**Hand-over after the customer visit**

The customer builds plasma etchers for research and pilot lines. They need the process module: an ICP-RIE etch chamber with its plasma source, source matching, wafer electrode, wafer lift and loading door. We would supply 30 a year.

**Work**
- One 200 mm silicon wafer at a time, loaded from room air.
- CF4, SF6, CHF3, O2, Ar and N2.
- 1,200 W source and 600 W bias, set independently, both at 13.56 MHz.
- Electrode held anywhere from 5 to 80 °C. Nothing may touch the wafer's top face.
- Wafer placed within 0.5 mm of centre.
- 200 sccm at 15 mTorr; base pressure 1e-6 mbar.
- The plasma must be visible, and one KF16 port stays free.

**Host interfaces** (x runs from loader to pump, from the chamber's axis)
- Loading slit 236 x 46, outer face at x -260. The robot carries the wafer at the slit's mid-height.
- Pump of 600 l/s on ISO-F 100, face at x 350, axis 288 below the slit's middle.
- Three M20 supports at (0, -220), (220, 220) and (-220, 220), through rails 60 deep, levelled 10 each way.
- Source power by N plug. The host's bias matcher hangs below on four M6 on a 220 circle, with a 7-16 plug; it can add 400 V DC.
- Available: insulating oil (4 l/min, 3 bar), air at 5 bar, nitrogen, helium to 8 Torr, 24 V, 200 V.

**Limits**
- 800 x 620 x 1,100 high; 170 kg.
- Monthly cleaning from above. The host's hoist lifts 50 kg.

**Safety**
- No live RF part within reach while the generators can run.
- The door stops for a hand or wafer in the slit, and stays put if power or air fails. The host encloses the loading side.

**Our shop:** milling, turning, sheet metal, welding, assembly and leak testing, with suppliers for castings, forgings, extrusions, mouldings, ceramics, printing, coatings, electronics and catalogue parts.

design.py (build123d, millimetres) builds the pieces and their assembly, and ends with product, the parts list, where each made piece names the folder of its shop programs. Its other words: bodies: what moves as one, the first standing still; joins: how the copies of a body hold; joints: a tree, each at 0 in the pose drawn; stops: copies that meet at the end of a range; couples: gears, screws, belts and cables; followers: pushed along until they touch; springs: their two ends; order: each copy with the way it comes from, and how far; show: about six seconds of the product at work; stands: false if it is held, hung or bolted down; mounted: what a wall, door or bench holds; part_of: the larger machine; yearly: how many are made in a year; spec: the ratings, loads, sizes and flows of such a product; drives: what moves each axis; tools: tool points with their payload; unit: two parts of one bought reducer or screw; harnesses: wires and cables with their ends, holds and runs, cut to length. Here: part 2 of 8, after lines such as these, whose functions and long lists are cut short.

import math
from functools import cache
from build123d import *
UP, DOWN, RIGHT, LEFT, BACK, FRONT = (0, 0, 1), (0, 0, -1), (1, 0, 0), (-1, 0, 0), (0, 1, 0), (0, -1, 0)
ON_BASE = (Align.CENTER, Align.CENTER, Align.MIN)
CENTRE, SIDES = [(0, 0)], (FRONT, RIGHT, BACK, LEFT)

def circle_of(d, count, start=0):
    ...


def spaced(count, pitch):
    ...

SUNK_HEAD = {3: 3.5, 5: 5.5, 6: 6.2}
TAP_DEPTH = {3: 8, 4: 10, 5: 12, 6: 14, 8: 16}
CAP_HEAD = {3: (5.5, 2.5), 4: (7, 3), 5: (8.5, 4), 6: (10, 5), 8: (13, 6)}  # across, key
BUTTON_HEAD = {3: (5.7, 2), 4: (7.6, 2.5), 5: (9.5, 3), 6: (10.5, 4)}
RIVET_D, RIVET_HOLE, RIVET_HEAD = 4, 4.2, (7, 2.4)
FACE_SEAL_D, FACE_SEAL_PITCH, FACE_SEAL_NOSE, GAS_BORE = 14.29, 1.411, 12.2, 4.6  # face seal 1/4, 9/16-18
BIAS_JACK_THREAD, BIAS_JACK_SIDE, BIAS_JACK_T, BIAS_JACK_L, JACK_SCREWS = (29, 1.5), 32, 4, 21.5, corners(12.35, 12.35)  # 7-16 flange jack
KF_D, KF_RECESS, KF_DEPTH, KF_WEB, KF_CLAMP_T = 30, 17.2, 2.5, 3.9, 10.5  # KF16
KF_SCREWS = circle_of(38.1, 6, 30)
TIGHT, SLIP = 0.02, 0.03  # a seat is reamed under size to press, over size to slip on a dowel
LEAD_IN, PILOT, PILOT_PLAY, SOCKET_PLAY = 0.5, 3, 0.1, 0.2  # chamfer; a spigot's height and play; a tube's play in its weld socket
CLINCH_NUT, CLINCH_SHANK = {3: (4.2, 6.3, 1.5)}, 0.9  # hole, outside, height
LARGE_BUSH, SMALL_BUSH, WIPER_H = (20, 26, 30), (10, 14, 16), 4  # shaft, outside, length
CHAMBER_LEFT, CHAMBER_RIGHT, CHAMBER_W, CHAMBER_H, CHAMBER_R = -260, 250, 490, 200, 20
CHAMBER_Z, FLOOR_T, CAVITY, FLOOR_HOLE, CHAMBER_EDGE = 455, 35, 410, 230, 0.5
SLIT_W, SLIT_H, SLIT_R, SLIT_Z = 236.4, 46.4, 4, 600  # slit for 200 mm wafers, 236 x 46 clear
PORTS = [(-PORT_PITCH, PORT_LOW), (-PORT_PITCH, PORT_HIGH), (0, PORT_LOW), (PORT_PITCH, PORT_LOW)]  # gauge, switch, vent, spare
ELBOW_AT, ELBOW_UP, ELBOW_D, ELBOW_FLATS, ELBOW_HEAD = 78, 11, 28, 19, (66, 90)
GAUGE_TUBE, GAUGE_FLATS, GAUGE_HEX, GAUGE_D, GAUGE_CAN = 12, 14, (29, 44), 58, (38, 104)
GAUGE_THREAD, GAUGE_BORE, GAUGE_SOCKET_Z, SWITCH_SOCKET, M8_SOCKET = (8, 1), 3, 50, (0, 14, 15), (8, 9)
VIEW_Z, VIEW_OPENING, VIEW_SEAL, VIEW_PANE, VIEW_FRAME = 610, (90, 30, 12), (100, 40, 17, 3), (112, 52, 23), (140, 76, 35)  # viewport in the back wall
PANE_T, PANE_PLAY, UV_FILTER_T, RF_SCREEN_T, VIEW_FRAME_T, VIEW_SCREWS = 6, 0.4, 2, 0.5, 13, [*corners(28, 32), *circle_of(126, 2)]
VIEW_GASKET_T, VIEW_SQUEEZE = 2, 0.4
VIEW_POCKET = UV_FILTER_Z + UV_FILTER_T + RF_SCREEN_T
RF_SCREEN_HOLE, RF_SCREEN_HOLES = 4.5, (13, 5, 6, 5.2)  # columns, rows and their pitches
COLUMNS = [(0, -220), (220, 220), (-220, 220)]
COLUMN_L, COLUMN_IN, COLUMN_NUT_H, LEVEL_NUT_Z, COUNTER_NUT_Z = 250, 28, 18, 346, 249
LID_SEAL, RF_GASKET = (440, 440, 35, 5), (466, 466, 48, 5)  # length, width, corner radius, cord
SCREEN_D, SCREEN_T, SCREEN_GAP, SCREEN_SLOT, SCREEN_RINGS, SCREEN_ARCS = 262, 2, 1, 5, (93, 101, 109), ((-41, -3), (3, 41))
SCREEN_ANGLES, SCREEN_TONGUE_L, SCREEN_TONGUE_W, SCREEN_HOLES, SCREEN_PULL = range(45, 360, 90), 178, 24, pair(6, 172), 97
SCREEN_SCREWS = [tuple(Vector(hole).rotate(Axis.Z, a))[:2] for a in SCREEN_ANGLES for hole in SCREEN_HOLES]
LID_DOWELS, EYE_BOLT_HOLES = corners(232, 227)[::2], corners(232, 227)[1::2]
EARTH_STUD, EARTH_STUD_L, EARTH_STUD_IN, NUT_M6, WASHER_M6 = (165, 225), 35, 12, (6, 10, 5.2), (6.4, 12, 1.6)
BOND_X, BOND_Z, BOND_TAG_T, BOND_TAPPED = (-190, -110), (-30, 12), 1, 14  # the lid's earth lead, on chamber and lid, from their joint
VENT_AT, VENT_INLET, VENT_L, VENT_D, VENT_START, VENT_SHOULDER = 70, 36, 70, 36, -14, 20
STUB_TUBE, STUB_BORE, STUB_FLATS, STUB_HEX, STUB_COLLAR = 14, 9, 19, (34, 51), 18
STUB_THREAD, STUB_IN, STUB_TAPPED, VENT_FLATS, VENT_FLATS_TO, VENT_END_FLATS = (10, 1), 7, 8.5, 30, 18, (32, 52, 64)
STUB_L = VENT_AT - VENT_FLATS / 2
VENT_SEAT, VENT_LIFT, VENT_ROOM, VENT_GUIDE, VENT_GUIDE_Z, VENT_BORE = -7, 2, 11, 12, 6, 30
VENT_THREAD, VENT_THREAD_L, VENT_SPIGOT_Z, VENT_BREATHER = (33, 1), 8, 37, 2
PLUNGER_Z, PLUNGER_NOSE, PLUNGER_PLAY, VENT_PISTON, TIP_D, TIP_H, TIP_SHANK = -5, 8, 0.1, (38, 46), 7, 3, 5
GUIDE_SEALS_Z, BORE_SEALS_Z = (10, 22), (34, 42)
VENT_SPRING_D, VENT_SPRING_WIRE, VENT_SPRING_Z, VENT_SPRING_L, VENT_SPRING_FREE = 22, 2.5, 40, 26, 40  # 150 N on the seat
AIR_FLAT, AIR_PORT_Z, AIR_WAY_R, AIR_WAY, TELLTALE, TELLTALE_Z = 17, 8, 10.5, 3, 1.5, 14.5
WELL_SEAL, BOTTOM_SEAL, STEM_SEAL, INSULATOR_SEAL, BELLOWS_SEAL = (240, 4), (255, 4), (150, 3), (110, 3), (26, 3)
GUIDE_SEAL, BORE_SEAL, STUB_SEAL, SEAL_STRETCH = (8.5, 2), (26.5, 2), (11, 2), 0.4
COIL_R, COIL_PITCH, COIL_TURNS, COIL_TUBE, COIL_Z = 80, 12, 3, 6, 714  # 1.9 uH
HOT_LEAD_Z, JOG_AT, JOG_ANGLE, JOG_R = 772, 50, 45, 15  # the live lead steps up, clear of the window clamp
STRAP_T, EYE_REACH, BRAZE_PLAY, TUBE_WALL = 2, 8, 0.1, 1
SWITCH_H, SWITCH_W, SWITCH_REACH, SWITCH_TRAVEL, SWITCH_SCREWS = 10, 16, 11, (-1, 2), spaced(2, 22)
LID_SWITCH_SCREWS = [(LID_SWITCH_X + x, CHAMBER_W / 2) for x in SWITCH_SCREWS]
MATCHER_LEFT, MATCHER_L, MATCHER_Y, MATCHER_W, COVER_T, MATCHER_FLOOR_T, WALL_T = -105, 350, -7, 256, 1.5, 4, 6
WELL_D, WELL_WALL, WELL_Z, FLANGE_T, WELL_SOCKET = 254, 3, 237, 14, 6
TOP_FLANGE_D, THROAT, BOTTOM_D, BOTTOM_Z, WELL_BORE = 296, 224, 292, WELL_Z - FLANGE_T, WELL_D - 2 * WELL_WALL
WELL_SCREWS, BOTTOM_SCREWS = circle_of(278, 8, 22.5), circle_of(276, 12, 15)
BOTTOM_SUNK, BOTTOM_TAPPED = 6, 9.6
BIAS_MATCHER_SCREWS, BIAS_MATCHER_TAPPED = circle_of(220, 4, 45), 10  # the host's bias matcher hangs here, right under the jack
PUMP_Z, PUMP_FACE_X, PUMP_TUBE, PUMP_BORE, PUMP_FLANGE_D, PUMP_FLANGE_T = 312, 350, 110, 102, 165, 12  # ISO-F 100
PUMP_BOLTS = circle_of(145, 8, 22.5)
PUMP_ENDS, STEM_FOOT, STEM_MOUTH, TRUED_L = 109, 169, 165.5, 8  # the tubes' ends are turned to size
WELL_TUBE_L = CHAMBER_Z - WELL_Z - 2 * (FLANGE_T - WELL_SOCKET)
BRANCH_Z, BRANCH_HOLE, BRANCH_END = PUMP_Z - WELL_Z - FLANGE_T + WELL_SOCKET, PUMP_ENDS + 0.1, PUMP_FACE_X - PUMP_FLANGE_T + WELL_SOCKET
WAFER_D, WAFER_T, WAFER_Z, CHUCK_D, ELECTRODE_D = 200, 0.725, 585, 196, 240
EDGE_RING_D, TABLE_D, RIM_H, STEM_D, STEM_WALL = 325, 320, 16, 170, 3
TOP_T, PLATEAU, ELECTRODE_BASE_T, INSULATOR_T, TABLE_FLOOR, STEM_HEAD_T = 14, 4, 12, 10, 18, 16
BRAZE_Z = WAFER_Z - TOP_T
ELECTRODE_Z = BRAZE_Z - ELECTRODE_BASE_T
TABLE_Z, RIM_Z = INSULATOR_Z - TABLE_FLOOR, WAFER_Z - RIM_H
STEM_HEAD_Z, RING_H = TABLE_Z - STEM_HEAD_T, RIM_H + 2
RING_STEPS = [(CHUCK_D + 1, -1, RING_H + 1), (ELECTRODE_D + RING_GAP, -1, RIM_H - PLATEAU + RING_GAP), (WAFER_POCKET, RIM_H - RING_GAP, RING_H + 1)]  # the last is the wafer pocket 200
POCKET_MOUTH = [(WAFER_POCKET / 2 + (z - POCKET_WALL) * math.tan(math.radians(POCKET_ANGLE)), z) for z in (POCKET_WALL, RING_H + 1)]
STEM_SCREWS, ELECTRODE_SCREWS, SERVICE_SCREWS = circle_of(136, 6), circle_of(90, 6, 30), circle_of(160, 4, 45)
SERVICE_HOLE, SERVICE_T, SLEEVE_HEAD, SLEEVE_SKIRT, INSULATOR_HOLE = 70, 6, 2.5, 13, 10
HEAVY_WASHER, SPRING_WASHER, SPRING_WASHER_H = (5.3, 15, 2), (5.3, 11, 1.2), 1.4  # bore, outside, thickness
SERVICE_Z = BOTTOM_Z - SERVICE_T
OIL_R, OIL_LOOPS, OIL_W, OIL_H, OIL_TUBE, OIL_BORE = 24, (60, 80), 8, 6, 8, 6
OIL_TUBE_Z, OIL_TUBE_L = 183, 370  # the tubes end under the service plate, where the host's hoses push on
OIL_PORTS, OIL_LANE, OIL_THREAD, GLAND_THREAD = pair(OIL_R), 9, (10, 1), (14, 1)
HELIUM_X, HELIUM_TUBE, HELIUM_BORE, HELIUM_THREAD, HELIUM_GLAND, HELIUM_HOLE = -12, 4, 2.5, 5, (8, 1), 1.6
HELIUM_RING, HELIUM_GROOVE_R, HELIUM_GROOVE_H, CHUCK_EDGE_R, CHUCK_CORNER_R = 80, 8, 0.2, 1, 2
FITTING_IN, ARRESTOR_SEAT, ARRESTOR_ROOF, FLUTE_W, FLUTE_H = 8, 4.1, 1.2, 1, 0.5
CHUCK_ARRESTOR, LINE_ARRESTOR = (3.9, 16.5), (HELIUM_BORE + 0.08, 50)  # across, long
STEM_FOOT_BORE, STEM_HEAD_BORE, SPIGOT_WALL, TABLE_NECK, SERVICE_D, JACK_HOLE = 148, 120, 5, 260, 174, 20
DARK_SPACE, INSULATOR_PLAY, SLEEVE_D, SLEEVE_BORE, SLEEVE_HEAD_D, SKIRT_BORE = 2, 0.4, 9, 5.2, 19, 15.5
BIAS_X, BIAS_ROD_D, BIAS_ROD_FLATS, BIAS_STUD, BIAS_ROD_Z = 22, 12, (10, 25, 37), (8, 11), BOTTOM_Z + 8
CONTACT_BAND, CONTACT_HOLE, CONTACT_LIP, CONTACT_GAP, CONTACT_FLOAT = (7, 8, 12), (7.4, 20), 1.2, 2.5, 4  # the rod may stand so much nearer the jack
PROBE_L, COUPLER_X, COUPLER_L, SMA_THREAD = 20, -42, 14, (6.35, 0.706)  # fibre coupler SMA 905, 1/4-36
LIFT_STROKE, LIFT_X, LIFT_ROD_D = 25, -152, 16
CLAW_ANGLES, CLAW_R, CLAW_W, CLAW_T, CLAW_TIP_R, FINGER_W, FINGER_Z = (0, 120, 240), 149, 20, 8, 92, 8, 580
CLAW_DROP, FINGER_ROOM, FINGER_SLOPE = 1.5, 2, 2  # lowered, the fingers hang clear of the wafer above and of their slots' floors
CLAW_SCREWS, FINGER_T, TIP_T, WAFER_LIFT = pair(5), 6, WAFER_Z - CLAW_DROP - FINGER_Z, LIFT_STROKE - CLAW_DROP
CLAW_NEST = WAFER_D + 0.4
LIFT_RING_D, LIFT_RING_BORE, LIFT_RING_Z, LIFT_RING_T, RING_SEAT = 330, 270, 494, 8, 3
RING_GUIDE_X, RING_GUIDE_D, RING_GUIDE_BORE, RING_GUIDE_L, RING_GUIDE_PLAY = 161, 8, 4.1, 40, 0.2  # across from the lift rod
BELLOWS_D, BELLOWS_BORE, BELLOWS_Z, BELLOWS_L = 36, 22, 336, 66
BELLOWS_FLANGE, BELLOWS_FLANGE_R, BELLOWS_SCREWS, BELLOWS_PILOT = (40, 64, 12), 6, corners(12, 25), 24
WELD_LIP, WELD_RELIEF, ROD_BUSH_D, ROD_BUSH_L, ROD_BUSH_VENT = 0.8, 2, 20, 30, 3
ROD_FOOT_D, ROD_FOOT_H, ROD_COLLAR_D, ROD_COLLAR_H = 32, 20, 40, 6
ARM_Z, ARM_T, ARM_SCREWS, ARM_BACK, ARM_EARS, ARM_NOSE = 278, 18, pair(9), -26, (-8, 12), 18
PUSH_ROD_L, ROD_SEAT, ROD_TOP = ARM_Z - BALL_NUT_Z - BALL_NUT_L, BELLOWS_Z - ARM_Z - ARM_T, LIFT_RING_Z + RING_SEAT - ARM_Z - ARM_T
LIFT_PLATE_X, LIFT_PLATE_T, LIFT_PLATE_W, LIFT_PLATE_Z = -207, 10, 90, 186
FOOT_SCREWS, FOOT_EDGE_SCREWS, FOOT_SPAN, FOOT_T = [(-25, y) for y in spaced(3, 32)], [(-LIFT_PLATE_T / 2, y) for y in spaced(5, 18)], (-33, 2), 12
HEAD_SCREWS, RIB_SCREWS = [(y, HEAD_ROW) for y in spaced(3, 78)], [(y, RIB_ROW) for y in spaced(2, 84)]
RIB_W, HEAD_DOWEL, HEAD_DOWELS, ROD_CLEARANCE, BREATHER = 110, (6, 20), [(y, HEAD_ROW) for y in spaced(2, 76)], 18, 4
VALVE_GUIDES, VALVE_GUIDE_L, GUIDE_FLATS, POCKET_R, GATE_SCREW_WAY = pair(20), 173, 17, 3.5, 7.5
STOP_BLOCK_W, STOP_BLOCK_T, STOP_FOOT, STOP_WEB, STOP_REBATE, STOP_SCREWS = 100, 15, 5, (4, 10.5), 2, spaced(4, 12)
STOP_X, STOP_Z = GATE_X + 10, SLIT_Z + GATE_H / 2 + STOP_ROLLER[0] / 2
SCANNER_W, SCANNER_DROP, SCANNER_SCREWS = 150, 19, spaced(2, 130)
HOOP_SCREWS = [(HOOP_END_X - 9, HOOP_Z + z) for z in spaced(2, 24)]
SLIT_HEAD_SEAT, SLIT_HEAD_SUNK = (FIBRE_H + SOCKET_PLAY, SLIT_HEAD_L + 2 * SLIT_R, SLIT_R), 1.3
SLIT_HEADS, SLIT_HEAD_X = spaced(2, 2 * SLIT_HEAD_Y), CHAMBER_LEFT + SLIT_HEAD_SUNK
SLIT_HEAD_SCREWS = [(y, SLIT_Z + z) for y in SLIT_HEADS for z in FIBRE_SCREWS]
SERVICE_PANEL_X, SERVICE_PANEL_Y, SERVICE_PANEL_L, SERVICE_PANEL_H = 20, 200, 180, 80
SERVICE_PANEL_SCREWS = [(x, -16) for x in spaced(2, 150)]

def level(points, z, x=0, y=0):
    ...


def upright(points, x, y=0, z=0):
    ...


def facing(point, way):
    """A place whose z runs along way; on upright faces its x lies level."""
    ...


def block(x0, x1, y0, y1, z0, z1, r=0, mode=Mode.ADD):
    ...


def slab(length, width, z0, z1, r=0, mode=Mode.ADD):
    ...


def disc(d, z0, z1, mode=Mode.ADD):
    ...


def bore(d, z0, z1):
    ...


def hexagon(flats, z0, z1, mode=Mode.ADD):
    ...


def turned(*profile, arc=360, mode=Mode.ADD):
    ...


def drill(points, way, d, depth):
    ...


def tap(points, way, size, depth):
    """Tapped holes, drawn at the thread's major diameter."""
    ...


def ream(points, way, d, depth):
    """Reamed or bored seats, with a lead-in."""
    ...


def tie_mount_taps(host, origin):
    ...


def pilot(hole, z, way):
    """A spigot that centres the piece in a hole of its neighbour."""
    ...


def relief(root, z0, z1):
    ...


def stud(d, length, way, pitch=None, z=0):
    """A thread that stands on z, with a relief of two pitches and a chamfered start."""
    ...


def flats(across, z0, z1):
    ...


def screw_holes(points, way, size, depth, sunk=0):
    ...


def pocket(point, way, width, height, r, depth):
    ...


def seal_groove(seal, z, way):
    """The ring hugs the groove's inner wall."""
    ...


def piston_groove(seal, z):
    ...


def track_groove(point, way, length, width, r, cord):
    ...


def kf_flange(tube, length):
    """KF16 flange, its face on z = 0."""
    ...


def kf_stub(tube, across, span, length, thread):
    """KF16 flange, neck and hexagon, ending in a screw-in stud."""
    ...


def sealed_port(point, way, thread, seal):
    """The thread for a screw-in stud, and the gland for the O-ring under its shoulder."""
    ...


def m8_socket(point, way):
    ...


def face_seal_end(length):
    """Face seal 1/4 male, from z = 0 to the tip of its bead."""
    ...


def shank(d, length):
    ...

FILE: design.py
def wound_tube(r, pitch, turns, lead_in, lead_out):
    """Copper tube wound about z from (r, 0, 0), with its leads along y."""
    rise, top, blend = pitch * turns, HOT_LEAD_Z - COIL_Z, 3
    jog_end = JOG_AT + (top - rise) / math.tan(math.radians(JOG_ANGLE))
    with BuildLine() as path:
        winding = Helix(pitch, rise, r, mode=Mode.PRIVATE).edge()
        winding = winding.trim(blend / winding.length, 1 - blend / winding.length)
        Line((r, -lead_in, 0), (r, -blend, 0))
        Spline((r, -blend, 0), winding @ 0, tangents=(BACK, winding % 0))
        add([winding.trim(k / turns / 2, (k + 1) / turns / 2) for k in range(2 * turns)])
        Spline(winding @ 1, (r, blend, rise), tangents=(winding % 1, BACK))
        FilletPolyline((r, blend, rise), (r, JOG_AT, rise), (r, jog_end, top), (r, lead_out, top), radius=JOG_R)
    with BuildPart() as tube:
        with BuildSketch(Plane((r, -lead_in, 0), z_dir=BACK)):
            Circle(COIL_TUBE / 2)
            Circle(COIL_TUBE / 2 - TUBE_WALL, mode=Mode.SUBTRACT)
        sweep(path=path.wire())
    return tube.part


# Standard parts

@cache
def make_screw(kind, d, length):
    standard, note, *_ = SCREW_KINDS[kind]
    with BuildPart() as screw:
        shank(d, length)
        if standard == "ISO4762":
            (head, key), top = CAP_HEAD[d], d
            turned((0, 0), (head / 2, 0), (head / 2, 0.9 * d), (0.45 * head, d), (0, d))
        elif standard == "ISO7380":
            (head, key), top = BUTTON_HEAD[d], 0.55 * d
            with BuildSketch(Plane.XZ):
                with BuildLine():
                    Polyline((0.62 * key, top), (0, top), (0, 0), (head / 2, 0), (head / 2, 0.08 * d))
                    RadiusArc((head / 2, 0.08 * d), (0.62 * key, top), -d)
                make_face()
            revolve(axis=Axis.Z)
        elif standard == "ISO10642":
            key, top = BUTTON_HEAD[d][1], 0
            turned((0, 0), (1.12 * d, 0), (d / 2, -0.62 * d), (0, -0.62 * d))
        else:
            key, top = d / 2, 0
        hexagon(key, top - 0.45 * d, top, Mode.SUBTRACT)
        if "vented" in note:
            bore(d / 4, -length, top)
    return screw.part


@cache
def make_nut(d, flats, height):
    with BuildPart() as nut:
        hexagon(flats, 0, height)
        corner, cone = 0.58 * flats, 0.05 * flats
        turned((d / 2, 0), (0.48 * flats, 0), (corner, cone), (corner, height - cone), (0.48 * flats, height), (d / 2, height), mode=Mode.INTERSECT)
    return nut.part


@cache
def make_lock_nut(d, flats, height, collar):
    with BuildPart() as nut:
        add(make_nut(d, flats, height))
        turned((d / 2, height), (0.47 * flats, height), (0.4 * flats, collar), (d / 2, collar))
    return nut.part


@cache
def make_clinch_nut(d):
    hole, outside, height = CLINCH_NUT[d]
    with BuildPart() as nut:
        disc(outside, 0, height)
        disc(hole, -CLINCH_SHANK, 0)
        bore(d, -CLINCH_SHANK, height)
    return nut.part


@cache
def make_rivet(grip):
    r, high = RIVET_HEAD[0] / 2, RIVET_HEAD[1]
    dome = (r * r + high * high) / (2 * high)
    with BuildPart() as rivet:
        with BuildSketch(Plane.XZ):
            with BuildLine():
                RadiusArc((0, high), (r, 0), dome)
                Polyline((r, 0), (RIVET_D / 2, 0), (RIVET_D / 2, -grip), (r, -grip))
                RadiusArc((r, -grip), (0, -grip - high), dome)
                Line((0, -grip - high), (0, high))
            make_face()
        revolve(axis=Axis.Z)
    return rivet.part


@cache
def make_threaded_rod(d, length):
    with BuildPart() as rod:
        disc(d, -length, 0)
        chamfer(rod.edges().filter_by(GeomType.CIRCLE), 0.6)
    return rod.part


@cache
def make_dowel(d, length):
    with BuildPart() as dowel:
        disc(d, 0, length)
        chamfer(dowel.edges().filter_by(GeomType.CIRCLE), d / 10)
    return dowel.part


@cache
def make_pull_dowel(d, length):
    """Its thread draws it out of a blind seat."""
    with BuildPart() as dowel:
        add(make_dowel(d, length))
        tap(level(CENTRE, 0), UP, 3, 6)
    return dowel.part


@cache
def make_tube(inside, outside, length):
    with BuildPart() as tube:
        disc(outside, 0, length)
        bore(inside, 0, length)
    return tube.part


@cache
def make_spring_washer():
    (inside, outside, t), height = SPRING_WASHER, SPRING_WASHER_H
    with BuildPart() as washer:
        turned((outside / 2, 0), (outside / 2, t), (inside / 2, height), (inside / 2, height - t))
    return washer.part


@cache
def make_bush(shaft, outside, length):
    with BuildPart() as bush:
        disc(outside, 0, length)
        bore(shaft + 0.04, 0, length)
        chamfer(bush.edges().filter_by(GeomType.CIRCLE), 0.4)
    return bush.part


@cache
def make_wiper(shaft, outside):
    with BuildPart() as wiper:
        turned((shaft / 2 + 1, 0), (outside / 2, 0), (outside / 2, WIPER_H), (shaft / 2, WIPER_H), (shaft / 2, WIPER_H - 1))
    return wiper.part


@cache
def make_spacer(d, flats, length):
    """Hexagon spacer, a stud below and a tapped hole above."""
    with BuildPart() as spacer:
        hexagon(flats, 0, length)
        shank(d, WALL_T)
        bore(d, length - 2 * d, length)
    return spacer.part


@cache
def make_o_ring(inside, cord):
    with BuildPart() as ring:
        Torus((inside + cord) / 2, cord / 2)
    return ring.part


def make_track_seal(length, width, r, cord):
    with BuildSketch() as track:
        RectangleRounded(length, width, r)
    path = track.wire()
    with BuildPart() as seal:
        with BuildSketch(Plane(path @ 0, UP, path % 0)):
            Circle(cord / 2)
        sweep(path=path)
    return seal.part


# Chamber, columns and wall ports

WALL_PORTS, PORT_BORE, ROD_HOLE = upright(PORTS, CHAMBER_RIGHT, z=-CHAMBER_Z), 16, LIFT_ROD_D + 2
LID_DOWEL, LID_DOWEL_IN, HEAD_DOWEL_IN = (8, 24), 14, 12
CHAMBER_TAPS = [  # places, way, thread and depth
    (level(EYE_BOLT_HOLES, CHAMBER_H), DOWN, 10, 20),
    ([p for port in WALL_PORTS for p in upright(KF_SCREWS, *port)], LEFT, 5, 12),
    (upright(HEAD_SCREWS, CHAMBER_LEFT, z=-CHAMBER_Z), RIGHT, 6, 14),
    (upright(RIB_SCREWS, CHAMBER_LEFT, z=-CHAMBER_Z), RIGHT, 8, 18),
    ([(CHAMBER_LEFT, y, STOP_Z - CHAMBER_Z) for y in SCANNER_SCREWS + STOP_SCREWS], RIGHT, 4, 12),
    (upright(SLIT_HEAD_SCREWS, SLIT_HEAD_X, z=-CHAMBER_Z), RIGHT, 3, 8),
    *[([(x, -way[1] * CHAMBER_W / 2, z - CHAMBER_Z) for x, z in HOOP_SCREWS], way, 4, 12) for way in (BACK, FRONT)],
    ([(x, CHAMBER_W / 2, VIEW_Z - CHAMBER_Z + z) for x, z in VIEW_SCREWS], FRONT, 4, 10),
    (level(COLUMNS, 0), UP, 20, COLUMN_IN + 2),
    (level(WELL_SCREWS, 0), UP, 8, 19),
    (level(FOOT_SCREWS, 0, LIFT_PLATE_X), UP, 6, 15),
    (level(BELLOWS_SCREWS, 0, LIFT_X) + level(SERVICE_PANEL_SCREWS, 0, SERVICE_PANEL_X, SERVICE_PANEL_Y), UP, 5, 12),
    (level([*SCREEN_SCREWS, (RING_GUIDE_X, 0)], FLOOR_T), DOWN, 4, 12),
    ([(BOND_X[0], CHAMBER_W / 2, CHAMBER_H + BOND_Z[0])], FRONT, 5, BOND_TAPPED),
    (level([EARTH_STUD], 0), UP, 6, EARTH_STUD_IN + 2),
    (level(LID_SWITCH_SCREWS, CHAMBER_H - SWITCH_REACH), FRONT, 3, 8),
    *tie_mount_taps("chamber", (0, 0, CHAMBER_Z))]
CHAMBER_DOWELS = [(level(LID_DOWELS, CHAMBER_H), DOWN, LID_DOWEL[0] - TIGHT, LID_DOWEL_IN), (upright(HEAD_DOWELS, CHAMBER_LEFT, z=-CHAMBER_Z), RIGHT, HEAD_DOWEL[0] - TIGHT, HEAD_DOWEL_IN)]


def make_chamber():
    with BuildPart() as chamber:
        block(CHAMBER_LEFT, CHAMBER_RIGHT, -CHAMBER_W / 2, CHAMBER_W / 2, 0, CHAMBER_H, CHAMBER_R)
        slab(CAVITY, CAVITY, FLOOR_T, CHAMBER_H, CHAMBER_R, Mode.SUBTRACT)
        pocket((CHAMBER_LEFT, 0, SLIT_Z - CHAMBER_Z), RIGHT, SLIT_W, SLIT_H, SLIT_R, -CHAMBER_LEFT - CAVITY / 2)
        under, *_, rim = chamber.edges().group_by(Axis.Z)
        mouth = chamber.faces().sort_by(Axis.X)[0].inner_wires().edges()
        chamfer(under + rim + mouth, CHAMBER_EDGE)
        bore(FLOOR_HOLE, 0, FLOOR_T)
        for y in SLIT_HEADS:
            pocket((CHAMBER_LEFT, y, SLIT_Z - CHAMBER_Z), RIGHT, *SLIT_HEAD_SEAT, SLIT_HEAD_SUNK)
        for track in (LID_SEAL, RF_GASKET):
            track_groove((0, 0, CHAMBER_H), DOWN, *track)
        pocket((0, CHAMBER_W / 2, VIEW_Z - CHAMBER_Z), FRONT, *VIEW_OPENING, (CHAMBER_W - CAVITY) / 2)
        track_groove((0, CHAMBER_W / 2, VIEW_Z - CHAMBER_Z), FRONT, *VIEW_SEAL)
        drill(WALL_PORTS, LEFT, PORT_BORE, CHAMBER_RIGHT - CAVITY / 2)  # KF16
        drill(WALL_PORTS, LEFT, KF_RECESS, KF_DEPTH)
        drill([(LIFT_X, 0, 0)], UP, ROD_HOLE, FLOOR_T)
        drill([(LIFT_X, 0, 0)], UP, BELLOWS_PILOT, PILOT + LEAD_IN)
        for holes in CHAMBER_DOWELS:
            ream(*holes)
        for holes in CHAMBER_TAPS:
            tap(*holes)
    return chamber.part


@cache
def make_pump_screen():
    """Four keep the plasma and broken wafers out of the well; each is drawn out by its tongue into a corner of the chamber"""
    with BuildPart() as screen:
        with BuildSketch():
            Circle(SCREEN_D / 2)
            RectangleRounded(2 * SCREEN_TONGUE_L, SCREEN_TONGUE_W, 2 * SCREEN_T)
            Circle(STEM_D / 2 + SCREEN_GAP, mode=Mode.SUBTRACT)
            with Locations((SCREEN_GAP / 2, 0)):
                Polygon((0, 0), (SCREEN_D, -SCREEN_D), (SCREEN_D, SCREEN_D), align=None, mode=Mode.INTERSECT)
            for r in SCREEN_RINGS:
                for start, end in SCREEN_ARCS:
                    SlotArc(Edge.make_circle(r, start_angle=start, end_angle=end), SCREEN_SLOT, mode=Mode.SUBTRACT)
        extrude(amount=SCREEN_T)
        screw_holes(level(SCREEN_HOLES, 0), UP, 4, SCREEN_T)
    return screen.part


def make_viewport_pane():
    with BuildPart() as pane:
        slab(*VIEW_PANE[:2], 0, PANE_T, VIEW_PANE[2])
    return pane.part


def make_viewport_gasket():
    """Pads the pane and takes up its scatter in thickness"""
    with BuildPart() as gasket:
        slab(*VIEW_PANE[:2], 0, VIEW_GASKET_T, VIEW_PANE[2])
        pocket((0, 0, 0), UP, *VIEW_OPENING, VIEW_GASKET_T)
    return gasket.part


def make_viewport_filter():
    """Stops the plasma's ultraviolet light"""
    with BuildPart() as sheet:
        slab(*VIEW_PANE[:2], 0, UV_FILTER_T, VIEW_PANE[2])
    return sheet.part


def make_viewport_screen():
    """Earthed by the frame, it keeps the RF in"""
    with BuildPart() as screen:
        with BuildSketch():
            RectangleRounded(*VIEW_PANE)
            with Locations(*staggered(*RF_SCREEN_HOLES)):
                Circle(RF_SCREEN_HOLE / 2, mode=Mode.SUBTRACT)
        extrude(amount=RF_SCREEN_T)
    return screen.part


def make_viewport_frame():
    length, width, r = VIEW_PANE
    with BuildPart() as frame:
        slab(*VIEW_FRAME[:2], 0, VIEW_FRAME_T, VIEW_FRAME[2])
        pocket((0, 0, 0), UP, *VIEW_OPENING, VIEW_FRAME_T)
        pocket((0, 0, 0), UP, length + 2 * PANE_PLAY, width + 2 * PANE_PLAY, r + PANE_PLAY, VIEW_POCKET)
        screw_holes(level(VIEW_SCREWS, 0), UP, 4, VIEW_FRAME_T)
    return frame.part


@cache
def make_kf_ring():
    with BuildPart() as ring:
        disc(17, -2, KF_WEB + 2)
        disc(18, 0, KF_WEB)
        bore(15.5, -2, KF_WEB + 2)
    return ring.part


@cache
def make_kf_clamp_half():
    slope = math.tan(math.radians(15))
    with BuildPart() as half:
        turned((15.2, 0), (25.5, 0), (25.5, KF_CLAMP_T), (11, KF_CLAMP_T), (11, KF_WEB + 3 + 4 * slope), (15.2, KF_WEB + 3 - 0.2 * slope), arc=180)
        slab(60, 0.6, 0, KF_CLAMP_T, mode=Mode.SUBTRACT)
        screw_holes(level(KF_SCREWS[:3], 0), UP, 5, KF_CLAMP_T)
    return half.part


def make_kf_blank():
    with BuildPart() as blank:
        kf_flange(18, 5)
    return blank.part


def make_vacuum_gauge():
    with BuildPart() as gauge:
        disc(GAUGE_D, *GAUGE_CAN)
        fillet(gauge.edges().filter_by(GeomType.CIRCLE), 2)
        kf_flange(STUB_TUBE, GAUGE_CAN[0])
        bore(10, 0, 45)
        m8_socket((GAUGE_D / 2, 0, GAUGE_SOCKET_Z), RIGHT)
    return gauge.part


def make_switch_stub():
    with BuildPart() as stub:
        kf_stub(GAUGE_TUBE, GAUGE_FLATS, GAUGE_HEX, GAUGE_HEX[1], GAUGE_THREAD)
        bore(GAS_BORE, 0, GAUGE_HEX[0])
        bore(GAUGE_BORE, 0, GAUGE_HEX[1] + STUB_IN)
    return stub.part


def make_switch_elbow():
    """Its narrow way keeps the plasma from the pressure switch."""
    start, top = GAUGE_HEX[1], (0, ELBOW_UP, ELBOW_AT)
    with BuildPart() as elbow:
        disc(ELBOW_D, *ELBOW_HEAD)
        slab(2 * ELBOW_D, 2 * ELBOW_UP, *ELBOW_HEAD, mode=Mode.INTERSECT)
        hexagon(ELBOW_FLATS, start, ELBOW_HEAD[0])
        sealed_port((0, 0, start), UP, GAUGE_THREAD, GUIDE_SEAL)
        sealed_port(top, FRONT, STUB_THREAD, STUB_SEAL)
        drill([top], FRONT, STUB_THREAD[0] - STUB_THREAD[1], ELBOW_UP + GAUGE_BORE)
        bore(GAUGE_BORE, start, ELBOW_AT)
    return elbow.part


def make_pressure_switch():
    with BuildPart() as switch:
        slab(31, 28, 0, 30)
        fillet(switch.edges().filter_by(Axis.Y), 3)
        pocket((0, -14, 20), BACK, 22, 11, 1, 0.6)
        with Locations(*[facing((x, -14, 7), FRONT) for x in spaced(3, 9)]):
            Cylinder(2.5, 1, align=ON_BASE)
        m8_socket(SWITCH_SOCKET, BACK)
        disc(STUB_THREAD[0], -STUB_IN, 0)
        bore(4, -STUB_IN, 4)
    return switch.part


# Vent valve: a spring shuts it, and air under the piston opens it

def make_vent_body():
    """Nitrogen comes in from -z, against the tip, and leaves toward -x."""
    (d, pitch), (outlet, outlet_pitch), port = VENT_THREAD, STUB_THREAD, (-VENT_FLATS / 2, 0, 0)
    with BuildPart() as body:
        disc(VENT_D, VENT_START, VENT_SHOULDER)
        flats(VENT_FLATS, VENT_START, VENT_FLATS_TO)
        block(-VENT_D, VENT_D, -VENT_D, -AIR_FLAT, VENT_START, VENT_FLATS_TO, mode=Mode.SUBTRACT)
        with Locations(facing((0, 0, VENT_START), DOWN)):
            add(face_seal_end(VENT_INLET + VENT_START))
        relief(FACE_SEAL_NOSE, VENT_START - PILOT, VENT_START)
        stud(d, VENT_THREAD_L, UP, pitch, VENT_SHOULDER)
        disc(VENT_BORE - PILOT_PLAY, VENT_SHOULDER, VENT_SPIGOT_Z)
        chamfer(body.edges().sort_by(Axis.Z)[-1], LEAD_IN)
        piston_groove(BORE_SEAL, BORE_SEALS_Z[0])
        ream(level(CENTRE, VENT_SPIGOT_Z), DOWN, VENT_GUIDE, VENT_SPIGOT_Z - VENT_GUIDE_Z)
        bore(VENT_ROOM, VENT_SEAT, VENT_GUIDE_Z)
        ream(level(CENTRE, VENT_SEAT), DOWN, GAS_BORE, VENT_INLET + VENT_SEAT)  # its chamfer is the seat
        drill([port], RIGHT, outlet - outlet_pitch, VENT_FLATS / 2)
        sealed_port(port, RIGHT, STUB_THREAD, STUB_SEAL)
        drill([(0, 0, TELLTALE_Z)], LEFT, TELLTALE, VENT_D)  # between the stem's seals, so that no air can reach the gas
        tap([(0, -AIR_FLAT, AIR_PORT_Z)], BACK, 5, 6)
        drill([(0, -AIR_WAY_R, VENT_SPIGOT_Z)], DOWN, AIR_WAY, VENT_SPIGOT_Z - AIR_PORT_Z)
    return body.part


def make_vent_stub():
    with BuildPart() as stub:
        kf_stub(STUB_TUBE, STUB_FLATS, STUB_HEX, STUB_L, STUB_THREAD)
        disc(STUB_COLLAR, STUB_HEX[1], STUB_L)
        bore(STUB_BORE, 0, STUB_HEX[0])
        bore(GAS_BORE, 0, STUB_L + STUB_IN)
    return stub.part


def make_vent_plunger():
    """Stem and piston in one; it rides on its O-rings."""
    r, shoulder = (VENT_GUIDE - PLUNGER_PLAY) / 2, VENT_GUIDE_Z + LEAD_IN
    with BuildPart() as plunger:
        disc(VENT_BORE - PLUNGER_PLAY, *VENT_PISTON)
        chamfer(plunger.edges().filter_by(GeomType.CIRCLE), LEAD_IN)
        turned((0, shoulder), (r - LEAD_IN, shoulder), (r, shoulder + LEAD_IN), (r, VENT_PISTON[0]), (0, VENT_PISTON[0]))
        disc(PLUNGER_NOSE, PLUNGER_Z, shoulder)
        for z in GUIDE_SEALS_Z:
            piston_groove(GUIDE_SEAL, z)
        piston_groove(BORE_SEAL, BORE_SEALS_Z[1])
        bore(VENT_SPRING_D + 1, VENT_SPRING_Z, VENT_PISTON[1])
        ream(level(CENTRE, PLUNGER_Z), UP, TIP_SHANK, TIP_SHANK + 1)
        drill([(0, 0, PLUNGER_Z + TIP_SHANK)], RIGHT, TELLTALE, PLUNGER_NOSE)  # vents the tip's seat
    return plunger.part


def make_vent_tip():
    """Its cone of 90 degrees lies in the seat."""
    point = GAS_BORE / 2 + LEAD_IN + PLUNGER_Z - TIP_H - VENT_SEAT
    with BuildPart() as tip:
        disc(TIP_SHANK + 0.08, 0, TIP_SHANK)
        chamfer(tip.edges().sort_by(Axis.Z)[-1], LEAD_IN)
        turned((0, -TIP_H), (point, -TIP_H), (TIP_D / 2, TIP_D / 2 - point - TIP_H), (TIP_D / 2, 0), (0, 0))
    return tip.part


def make_vent_spring():
    return make_tube(VENT_SPRING_D - 2 * VENT_SPRING_WIRE, VENT_SPRING_D, VENT_SPRING_L)


def make_vent_cylinder():
    (d, pitch), tapped = VENT_THREAD, VENT_THREAD_L + 0.5
    core, lead = (d - pitch) / 2, VENT_SHOULDER + tapped + 2 * pitch
    with BuildPart() as cylinder:
        disc(VENT_D, VENT_SHOULDER, VENT_L)
        fillet(cylinder.edges().sort_by(Axis.Z)[-1], 2)
        flats(*VENT_END_FLATS)
        tap(level(CENTRE, VENT_SHOULDER), UP, d, tapped)
        turned((0, VENT_SHOULDER), (core, VENT_SHOULDER), (core, lead), (VENT_BORE / 2, lead + 2), (0, lead + 2), mode=Mode.SUBTRACT)  # leads the O-rings in
        bore(VENT_BORE, VENT_SHOULDER, VENT_PISTON[1] + VENT_LIFT)
        bore(VENT_SPRING_D + 1, VENT_SHOULDER, VENT_SPRING_Z + VENT_SPRING_L)
        bore(VENT_BREATHER, VENT_SHOULDER, VENT_L)
    return cylinder.part


# Well and pump port

def make_well_top_flange():
    with BuildPart() as flange:
        disc(TOP_FLANGE_D, 0, FLANGE_T)
        pilot(FLOOR_HOLE, FLANGE_T, UP)
        bore(THROAT, 0, FLANGE_T + PILOT)
        bore(WELL_D + SOCKET_PLAY, 0, WELL_SOCKET)
        seal_groove(WELL_SEAL, FLANGE_T, DOWN)
        screw_holes(level(WELL_SCREWS, 0), UP, 8, FLANGE_T)
        pocket((LIFT_X, 0, 0), UP, BELLOWS_FLANGE[0] + 2, BELLOWS_FLANGE[1] + 2, BELLOWS_FLANGE_R + 1, FLANGE_T)
    return flange.part


def make_well_tube():
    with BuildPart() as tube:
        disc(WELL_D, 0, WELL_TUBE_L)
        bore(WELL_BORE, 0, WELL_TUBE_L)
        drill([(0, 0, BRANCH_Z)], RIGHT, BRANCH_HOLE, WELL_D)
    return tube.part


def make_well_bottom_flange():
    with BuildPart() as flange:
        disc(BOTTOM_D, 0, FLANGE_T)
        chamfer(flange.edges().filter_by(GeomType.CIRCLE), 1)
        bore(WELL_BORE, 0, FLANGE_T)
        bore(WELL_D + SOCKET_PLAY, FLANGE_T - WELL_SOCKET, FLANGE_T)
        tap(level(BOTTOM_SCREWS, 0), UP, 6, BOTTOM_TAPPED)
    return flange.part


def make_port_tube():
    """Along z from the well's axis; its inner end is a saddle, flush with the well's bore."""
    with BuildPart() as tube:
        disc(PUMP_ENDS, 0, BRANCH_END)
        disc(PUMP_TUBE, WELL_BORE / 2 + TRUED_L, BRANCH_END - TRUED_L)
        bore(PUMP_BORE, 0, BRANCH_END)
        drill([(0, -PUMP_TUBE, 0)], BACK, WELL_BORE, 2 * PUMP_TUBE)
    return tube.part


def make_port_flange():
    with BuildPart() as flange:  # ISO-F 100
        disc(PUMP_FLANGE_D, 0, PUMP_FLANGE_T)
        chamfer(flange.edges().filter_by(GeomType.CIRCLE), 0.5)
        bore(PUMP_BORE, 0, PUMP_FLANGE_T)
        bore(PUMP_ENDS + SOCKET_PLAY, 0, WELL_SOCKET)
        screw_holes(level(PUMP_BOLTS, 0), UP, 8, PUMP_FLANGE_T)
    return flange.part

# Stem and electrode

def make_bottom_plate():
    with BuildPart() as plate:
        disc(BOTTOM_D, 0, FLANGE_T)
        chamfer(plate.edges().filter_by(GeomType.CIRCLE), 1)
        pilot(WELL_BORE, FLANGE_T, UP)
        bore(STEM_FOOT_BORE, 0, FLANGE_T)
        bore(STEM_FOOT + SOCKET_PLAY, FLANGE_T, FLANGE_T + PILOT)
        seal_groove(BOTTOM_SEAL, FLANGE_T, DOWN)
        screw_holes(level(BOTTOM_SCREWS, 0), UP, 6, FLANGE_T, BOTTOM_SUNK)
        tap(level(SERVICE_SCREWS, 0), UP, 4, 8)
        tap(level(BIAS_MATCHER_SCREWS, 0), UP, 6, BIAS_MATCHER_TAPPED)
    return plate.part


def make_stem_tube():
    length = STEM_HEAD_Z - WELL_Z
    with BuildPart() as tube:
        disc(STEM_FOOT, 0, length)
        disc(STEM_D, TRUED_L, length)
        bore(STEM_D - 2 * STEM_WALL, 0, length)
        bore(STEM_MOUTH, length - TRUED_L, length)
    return tube.part


def make_stem_head():
    with BuildPart() as head:
        disc(STEM_D, 0, STEM_HEAD_T)
        pilot(STEM_MOUTH, 0, DOWN)
        bore(STEM_MOUTH - 2 * SPIGOT_WALL, -PILOT, 0)
        bore(STEM_HEAD_BORE, 0, STEM_HEAD_T)
        seal_groove(STEM_SEAL, STEM_HEAD_T, DOWN)
        screw_holes(level(STEM_SCREWS, 0), UP, 6, STEM_HEAD_T)
    return head.part


def claw_slots(inner, outer, width, r, z0, z1):
    with BuildSketch(Plane.XY.offset(z0)) as slots:
        with Locations(*[Rot(0, 0, a) * Pos((inner + outer) / 2, 0) for a in CLAW_ANGLES]):
            RectangleRounded(outer - inner, width, r)
    extrude(slots.sketch, z1 - z0, mode=Mode.SUBTRACT)


def make_table():
    """The earthed dish that shields the electrode from below."""
    height = RIM_Z - TABLE_Z
    with BuildPart() as table:
        disc(TABLE_D, height - RIM_H, height)
        chamfer(table.edges().filter_by(GeomType.CIRCLE), 1)
        disc(TABLE_NECK, 0, height)
        pilot(STEM_HEAD_BORE, 0, DOWN)
        bore(ELECTRODE_D + 2 * DARK_SPACE, TABLE_FLOOR + PILOT, height)
        bore(ELECTRODE_D + INSULATOR_PLAY, TABLE_FLOOR, height)
        bore(SERVICE_HOLE, 0, TABLE_FLOOR)
        bore(STEM_HEAD_BORE - 2 * SPIGOT_WALL, -PILOT, 0)
        seal_groove(INSULATOR_SEAL, TABLE_FLOOR, DOWN)
        drill(level(ELECTRODE_SCREWS, 0), UP, SLEEVE_D + 0.2, TABLE_FLOOR)
        tap(level(STEM_SCREWS, 0), UP, 6, 11)
        claw_slots(CLAW_R - CLAW_T, TABLE_D, CLAW_W + 4, 5, 0, height)
    return table.part


def make_insulator():
    with BuildPart() as insulator:
        disc(ELECTRODE_D, 0, INSULATOR_T)
        bore(SERVICE_HOLE, 0, INSULATOR_T)
        drill(level(ELECTRODE_SCREWS, 0), UP, INSULATOR_HOLE, INSULATOR_T)
    return insulator.part


def make_electrode_base():
    with BuildPart() as base:
        disc(ELECTRODE_D, 0, ELECTRODE_BASE_T)
        seal_groove(INSULATOR_SEAL, 0, UP)
        tap(level(ELECTRODE_SCREWS + CENTRE, 0), UP, 5, ELECTRODE_BASE_T)
        tap([(HELIUM_X, 0, 0)], UP, HELIUM_THREAD, ELECTRODE_BASE_T)
        tap(level(OIL_PORTS, 0), UP, OIL_THREAD[0], ELECTRODE_BASE_T)
        tap([(BIAS_X, 0, 0)], UP, BIAS_STUD[0], ELECTRODE_BASE_T)
    return base.part


def make_electrode_top():
    """Its sealed anodic coat is the dielectric of a one-pole electrostatic chuck, so the face is lapped and all its edges are rounded"""
    radii, lane, pockets = (OIL_R, *OIL_LOOPS), OIL_LANE, (CLAW_TIP_R - 2, ELECTRODE_D, FINGER_W + 2, POCKET_R)
    x0, x1, x2 = (math.sqrt(r * r - lane * lane) for r in radii)
    with BuildPart() as top:
        disc(CHUCK_D, 0, TOP_T)  # wafer chuck 200
        claw_slots(*pockets, 0, TOP_T)
        fillet([e for e in top.edges().filter_by(Axis.Z) if math.hypot(e.center().X, e.center().Y) > CHUCK_D / 2 - CHUCK_EDGE_R], CHUCK_CORNER_R)
        fillet(top.edges().group_by(Axis.Z)[-1], CHUCK_EDGE_R)
        disc(ELECTRODE_D, 0, TOP_T - PLATEAU)
        claw_slots(*pockets, FINGER_Z - FINGER_ROOM - BRAZE_Z, TOP_T)
        # The oil runs out through one half, round the rim and back through the other
        with BuildSketch():
            for side in (-1, 1):
                y = side * lane
                SlotArc(Edge.make_three_point_arc((0, side * OIL_R), circle_of(2 * OIL_R, 1, side * 120)[0], (-x0, y)), OIL_W)
                SlotArc(Edge.make_three_point_arc((-x1, y), (0, side * radii[1]), (x1, y)), OIL_W)
                SlotArc(Edge.make_three_point_arc((x2, y), (0, side * radii[2]), (-radii[2], 0)), OIL_W)
                for a, b in ((-x1, -x0), (x1, x2)):
                    with Locations(((a + b) / 2, y)):
                        Rectangle(b - a, OIL_W)
        extrude(amount=OIL_H, dir=UP, mode=Mode.SUBTRACT)
        # Helium spreads under the wafer and carries its heat to the plate
        with Locations((0, 0, TOP_T - HELIUM_GROOVE_H + HELIUM_GROOVE_R)):
            Torus(HELIUM_RING, HELIUM_GROOVE_R, rotation=(0, 0, 45), mode=Mode.SUBTRACT)
        with Locations(*[facing((0, 0, TOP_T - HELIUM_GROOVE_H + HELIUM_GROOVE_R), way) for way in (RIGHT, BACK)]):
            Cylinder(HELIUM_GROOVE_R, 2 * HELIUM_RING, mode=Mode.SUBTRACT)
        drill([(HELIUM_X, 0, 0)], UP, ARRESTOR_SEAT, TOP_T - ARRESTOR_ROOF)
        ream([(HELIUM_X, 0, TOP_T)], DOWN, HELIUM_HOLE, ARRESTOR_ROOF)
    return top.part


def fluted_pin(d, length):
    """Helium passes in flutes that are too narrow for it to strike."""
    with BuildSketch() as section:
        Circle(d / 2)
        with PolarLocations(d / 2, 4):
            Rectangle(2 * FLUTE_H, FLUTE_W, mode=Mode.SUBTRACT)
    extrude(section.sketch, length)


def make_chuck_arrestor():
    """Stands on the helium fitting and hides it from the wafer; slots across its ends lead to the flutes"""
    d, length = CHUCK_ARRESTOR
    with BuildPart() as arrestor:
        fluted_pin(d, length)
        with Locations(*[Pos(0, 0, z) * Rot(0, 0, a) for z in (0, length) for a in (0, 90)]):
            Box(d, FLUTE_W, 2 * FLUTE_H, mode=Mode.SUBTRACT)
    return arrestor.part


def make_line_arrestor():
    """Fills the helium tube where it leaves the live fitting, and the RF field is strongest"""
    with BuildPart() as arrestor:
        fluted_pin(*LINE_ARRESTOR)
    return arrestor.part


def make_edge_ring(stock=0):
    """As fired it has stock on the faces that are ground."""
    with BuildPart() as ring:
        disc(EDGE_RING_D, -stock, RING_H + stock)
        chamfer(ring.edges().filter_by(GeomType.CIRCLE), 1 + stock)
        for d, z0, z1 in RING_STEPS:
            bore(d - 2 * stock, z0 + stock, z1 - stock)
        turned(*[(r - stock, z) for r, z in POCKET_MOUTH], *[(0, z) for _, z in POCKET_MOUTH[::-1]], mode=Mode.SUBTRACT)
        claw_slots(CLAW_TIP_R - 2, CLAW_R, FINGER_W + 2, 2, FINGER_Z - FINGER_ROOM - RIM_Z, RING_H + stock)
        claw_slots(CLAW_R - 7, CLAW_R + 7, CLAW_W + 4, 3, -stock, RING_H + stock)
    return ring.part


@cache
def make_screw_sleeve():
    """Its flange is only squeezed, between the table and a washer that is wider than the table's hole"""
    with BuildPart() as sleeve:
        disc(SLEEVE_HEAD_D, -SLEEVE_HEAD - SLEEVE_SKIRT, 0)
        disc(SLEEVE_D, 0, TABLE_FLOOR + INSULATOR_T - 1)
        chamfer(sleeve.edges().sort_by(Axis.Z)[-1], LEAD_IN)
        bore(SLEEVE_BORE, -SLEEVE_HEAD, TABLE_FLOOR + INSULATOR_T)
        bore(SKIRT_BORE, -SLEEVE_HEAD - SLEEVE_SKIRT, -SLEEVE_HEAD)  # the skirt shrouds the live head and washers
    return sleeve.part


def make_bias_rod():
    end, (across, *span) = BIAS_ROD_Z - ELECTRODE_Z, BIAS_ROD_FLATS
    with BuildPart() as rod:
        disc(BIAS_ROD_D, end, 0)
        chamfer(rod.edges().sort_by(Axis.Z)[0], 1)
        stud(*BIAS_STUD, UP)
        flats(across, *(end + z for z in span))
        ream([(0, 0, end)], UP, *CONTACT_HOLE)
        bore(CONTACT_BAND[1], end + CONTACT_LIP, end + CONTACT_LIP + CONTACT_BAND[2] + SOCKET_PLAY)  # the contact band springs into this
    return rod.part


def make_contact_band():
    """A rolled strip; its gap closes as it passes the rod's lip."""
    with BuildPart() as band:
        add(make_tube(*CONTACT_BAND))
        block(0, CONTACT_BAND[1], -CONTACT_GAP / 2, CONTACT_GAP / 2, 0, CONTACT_BAND[2], mode=Mode.SUBTRACT)
    return band.part


def make_temperature_probe():
    """Fibre-optic, since the electrode is live; its tip bears on the cooled plate."""
    with BuildPart() as probe:
        disc(5, 0, ELECTRODE_BASE_T - 4)
        disc(3, -PROBE_L, ELECTRODE_BASE_T)
        hexagon(8, -6, 0)
    return probe.part


def make_fibre_coupler():
    with BuildPart() as coupler:
        disc(SMA_THREAD[0], -11, COUPLER_L)
        hexagon(10, -3, 0)
        bore(3.2, -11, COUPLER_L)
    return coupler.part


@cache
def make_oil_tube():
    return make_tube(OIL_BORE, OIL_TUBE, OIL_TUBE_L)


def make_helium_tube():
    return make_tube(HELIUM_BORE, HELIUM_TUBE, OIL_TUBE_L)


@cache
def make_tube_fitting(d, across, tube, way):
    with BuildPart() as fitting:
        disc(d, 0, FITTING_IN)
        hexagon(across, -8, 0)
        disc(across - 0.5, -22, -8)
        bore(way, -22, FITTING_IN)
        bore(tube, -22, OIL_TUBE_Z + OIL_TUBE_L - ELECTRODE_Z)
    return fitting.part


@cache
def make_gland(d, across, tube):
    """With its cap nut slackened, the service plate slides off the tube."""
    with BuildPart() as gland:
        disc(d, -16, SERVICE_T)
        hexagon(across, -4, 0)
        hexagon(across, -14, -6)
        bore(tube, -16, SERVICE_T)
        bore(tube + 1, -8, SERVICE_T)
    return gland.part


def make_service_plate():
    with BuildPart() as plate:
        disc(SERVICE_D, 0, SERVICE_T)
        drill([(BIAS_X, 0, 0)], UP, JACK_HOLE, SERVICE_T)
        screw_holes(level(SERVICE_SCREWS, 0), UP, 4, SERVICE_T)
        tap(level(OIL_PORTS, 0), UP, GLAND_THREAD[0], SERVICE_T)
        tap([(COUPLER_X, 0, 0)], UP, SMA_THREAD[0], SERVICE_T)
        tap([(HELIUM_X, 0, 0)], UP, HELIUM_GLAND[0], SERVICE_T)
        tap(level(JACK_SCREWS, 0, BIAS_X), UP, 3, SERVICE_T)
    return plate.part


def make_bias_jack():
    pin, shoulder = CONTACT_BAND[0], SERVICE_Z - BIAS_ROD_Z + CONTACT_FLOAT
    with BuildPart() as jack:  # 7-16 jack
        slab(BIAS_JACK_SIDE, BIAS_JACK_SIDE, 0, BIAS_JACK_T, 3)
        disc(BIAS_JACK_THREAD[0], 0, BIAS_JACK_L)
        bore(22.5, BIAS_JACK_L - 2, BIAS_JACK_L)
        bore(18.5, BIAS_JACK_L - 15, BIAS_JACK_L)
        disc(16, shoulder, 0)
        disc(pin, shoulder - CONTACT_HOLE[1], BIAS_JACK_L - 6)
        bore(5, BIAS_JACK_L - 15, BIAS_JACK_L)
        screw_holes(level(JACK_SCREWS, 0), UP, 3, BIAS_JACK_T)
    return jack.part


def make_wafer():
    with BuildPart() as wafer:
        with BuildSketch():
            Circle(WAFER_D / 2)
            with Locations((-WAFER_D / 2, 0)):
                RegularPolygon(1, 4, mode=Mode.SUBTRACT)
        extrude(amount=WAFER_T)
    return wafer.part


# Claw lift

def claw_screws(z):
    return [tuple((Rot(0, 0, a) * Pos(p)).position) for a in CLAW_ANGLES for p in level(CLAW_SCREWS, z, CLAW_R)]


def make_lift_ring():
    with BuildPart() as ring:
        disc(LIFT_RING_D, 0, LIFT_RING_T)
        bore(LIFT_RING_BORE, 0, LIFT_RING_T)
        screw_holes(claw_screws(0), UP, 3, LIFT_RING_T, SUNK_HEAD[3])
        screw_holes([(LIFT_X, 0, 0)], UP, 6, LIFT_RING_T)
        ream([(LIFT_X, 0, 0)], UP, LIFT_ROD_D, RING_SEAT)
        with BuildSketch():  # the fork that runs on the guide
            SlotCenterPoint((LIFT_RING_D / 2, 0), (RING_GUIDE_X - 1, 0), RING_GUIDE_D + RING_GUIDE_PLAY)
        extrude(amount=LIFT_RING_T, mode=Mode.SUBTRACT)
    return ring.part


def make_ring_guide():
    """Aims the lift ring, so that the fingers keep to the middle of their slots"""
    return make_tube(RING_GUIDE_BORE, RING_GUIDE_D, RING_GUIDE_L)


@cache
def make_claw_post():
    height = FINGER_Z - LIFT_RING_Z - LIFT_RING_T
    with BuildPart() as post:
        slab(CLAW_T, CLAW_W, 0, height)
        tap(level(CLAW_SCREWS, 0), UP, 3, 9)
        tap(level(CLAW_SCREWS, height), DOWN, 3, 9)
    return post.part


@cache
def make_claw_finger():
    tip, edge = CLAW_TIP_R - CLAW_R, CLAW_NEST / 2 - CLAW_R
    with BuildPart() as finger:
        slab(CLAW_T + 2, CLAW_W, 0, FINGER_T, 2)
        block(tip, 0, -FINGER_W / 2, FINGER_W / 2, 0, FINGER_T, 2)
        with BuildSketch(Plane.XZ):  # the ledge for the wafer, and a slope that centres it
            Polygon((tip, TIP_T), (edge, TIP_T), (edge + FINGER_SLOPE, FINGER_T), (tip, FINGER_T), align=None)
        extrude(amount=FINGER_W, both=True, mode=Mode.SUBTRACT)
        screw_holes(level(CLAW_SCREWS, 0), UP, 3, FINGER_T)
    return finger.part


def make_lift_rod():
    with BuildPart() as rod:
        disc(ROD_FOOT_D, 0, ROD_FOOT_H)
        disc(ROD_COLLAR_D, ROD_FOOT_H, ROD_FOOT_H + ROD_COLLAR_H)
        disc(BELLOWS_D, ROD_FOOT_H, ROD_SEAT)
        disc(LIFT_ROD_D - 0.04, ROD_SEAT, ROD_TOP)
        chamfer(rod.edges().sort_by(Axis.Z)[-1], LEAD_IN)
        relief(BELLOWS_D - 2 * WELD_RELIEF, ROD_SEAT - WELD_LIP - WELD_RELIEF, ROD_SEAT - WELD_LIP)
        tap([(0, 0, ROD_TOP)], DOWN, 6, TAP_DEPTH[6])
        tap(level(ARM_SCREWS, 0), UP, 5, TAP_DEPTH[5])
    return rod.part


def make_bellows():
    return make_tube(BELLOWS_BORE, BELLOWS_D, BELLOWS_L)


def make_bellows_flange():
    length, width, thick = BELLOWS_FLANGE
    neck = BELLOWS_Z + BELLOWS_L - CHAMBER_Z
    with BuildPart() as flange:
        slab(length, width, -thick, 0, BELLOWS_FLANGE_R)
        disc(BELLOWS_D, neck, 0)
        pilot(BELLOWS_PILOT, 0, UP)
        relief(BELLOWS_D - 2 * WELD_RELIEF, neck + WELD_LIP, neck + WELD_LIP + WELD_RELIEF)
        bore(ROD_HOLE, neck, 0)
        ream([(0, 0, PILOT)], DOWN, ROD_BUSH_D, PILOT + ROD_BUSH_L)
        seal_groove(BELLOWS_SEAL, 0, DOWN)
        screw_holes(level(BELLOWS_SCREWS, 0), DOWN, 5, thick)
    return flange.part


def make_rod_bush():
    with BuildPart() as bush:
        disc(ROD_BUSH_D + 0.06, 0, ROD_BUSH_L)
        bore(LIFT_ROD_D + 0.1, 0, ROD_BUSH_L)
        chamfer(bush.edges().filter_by(GeomType.CIRCLE), 0.4)
        block(0, ROD_HOLE / 2, -ROD_BUSH_VENT / 2, ROD_BUSH_VENT / 2, 0, ROD_BUSH_L, mode=Mode.SUBTRACT)  # vents the bellows
    return bush.part
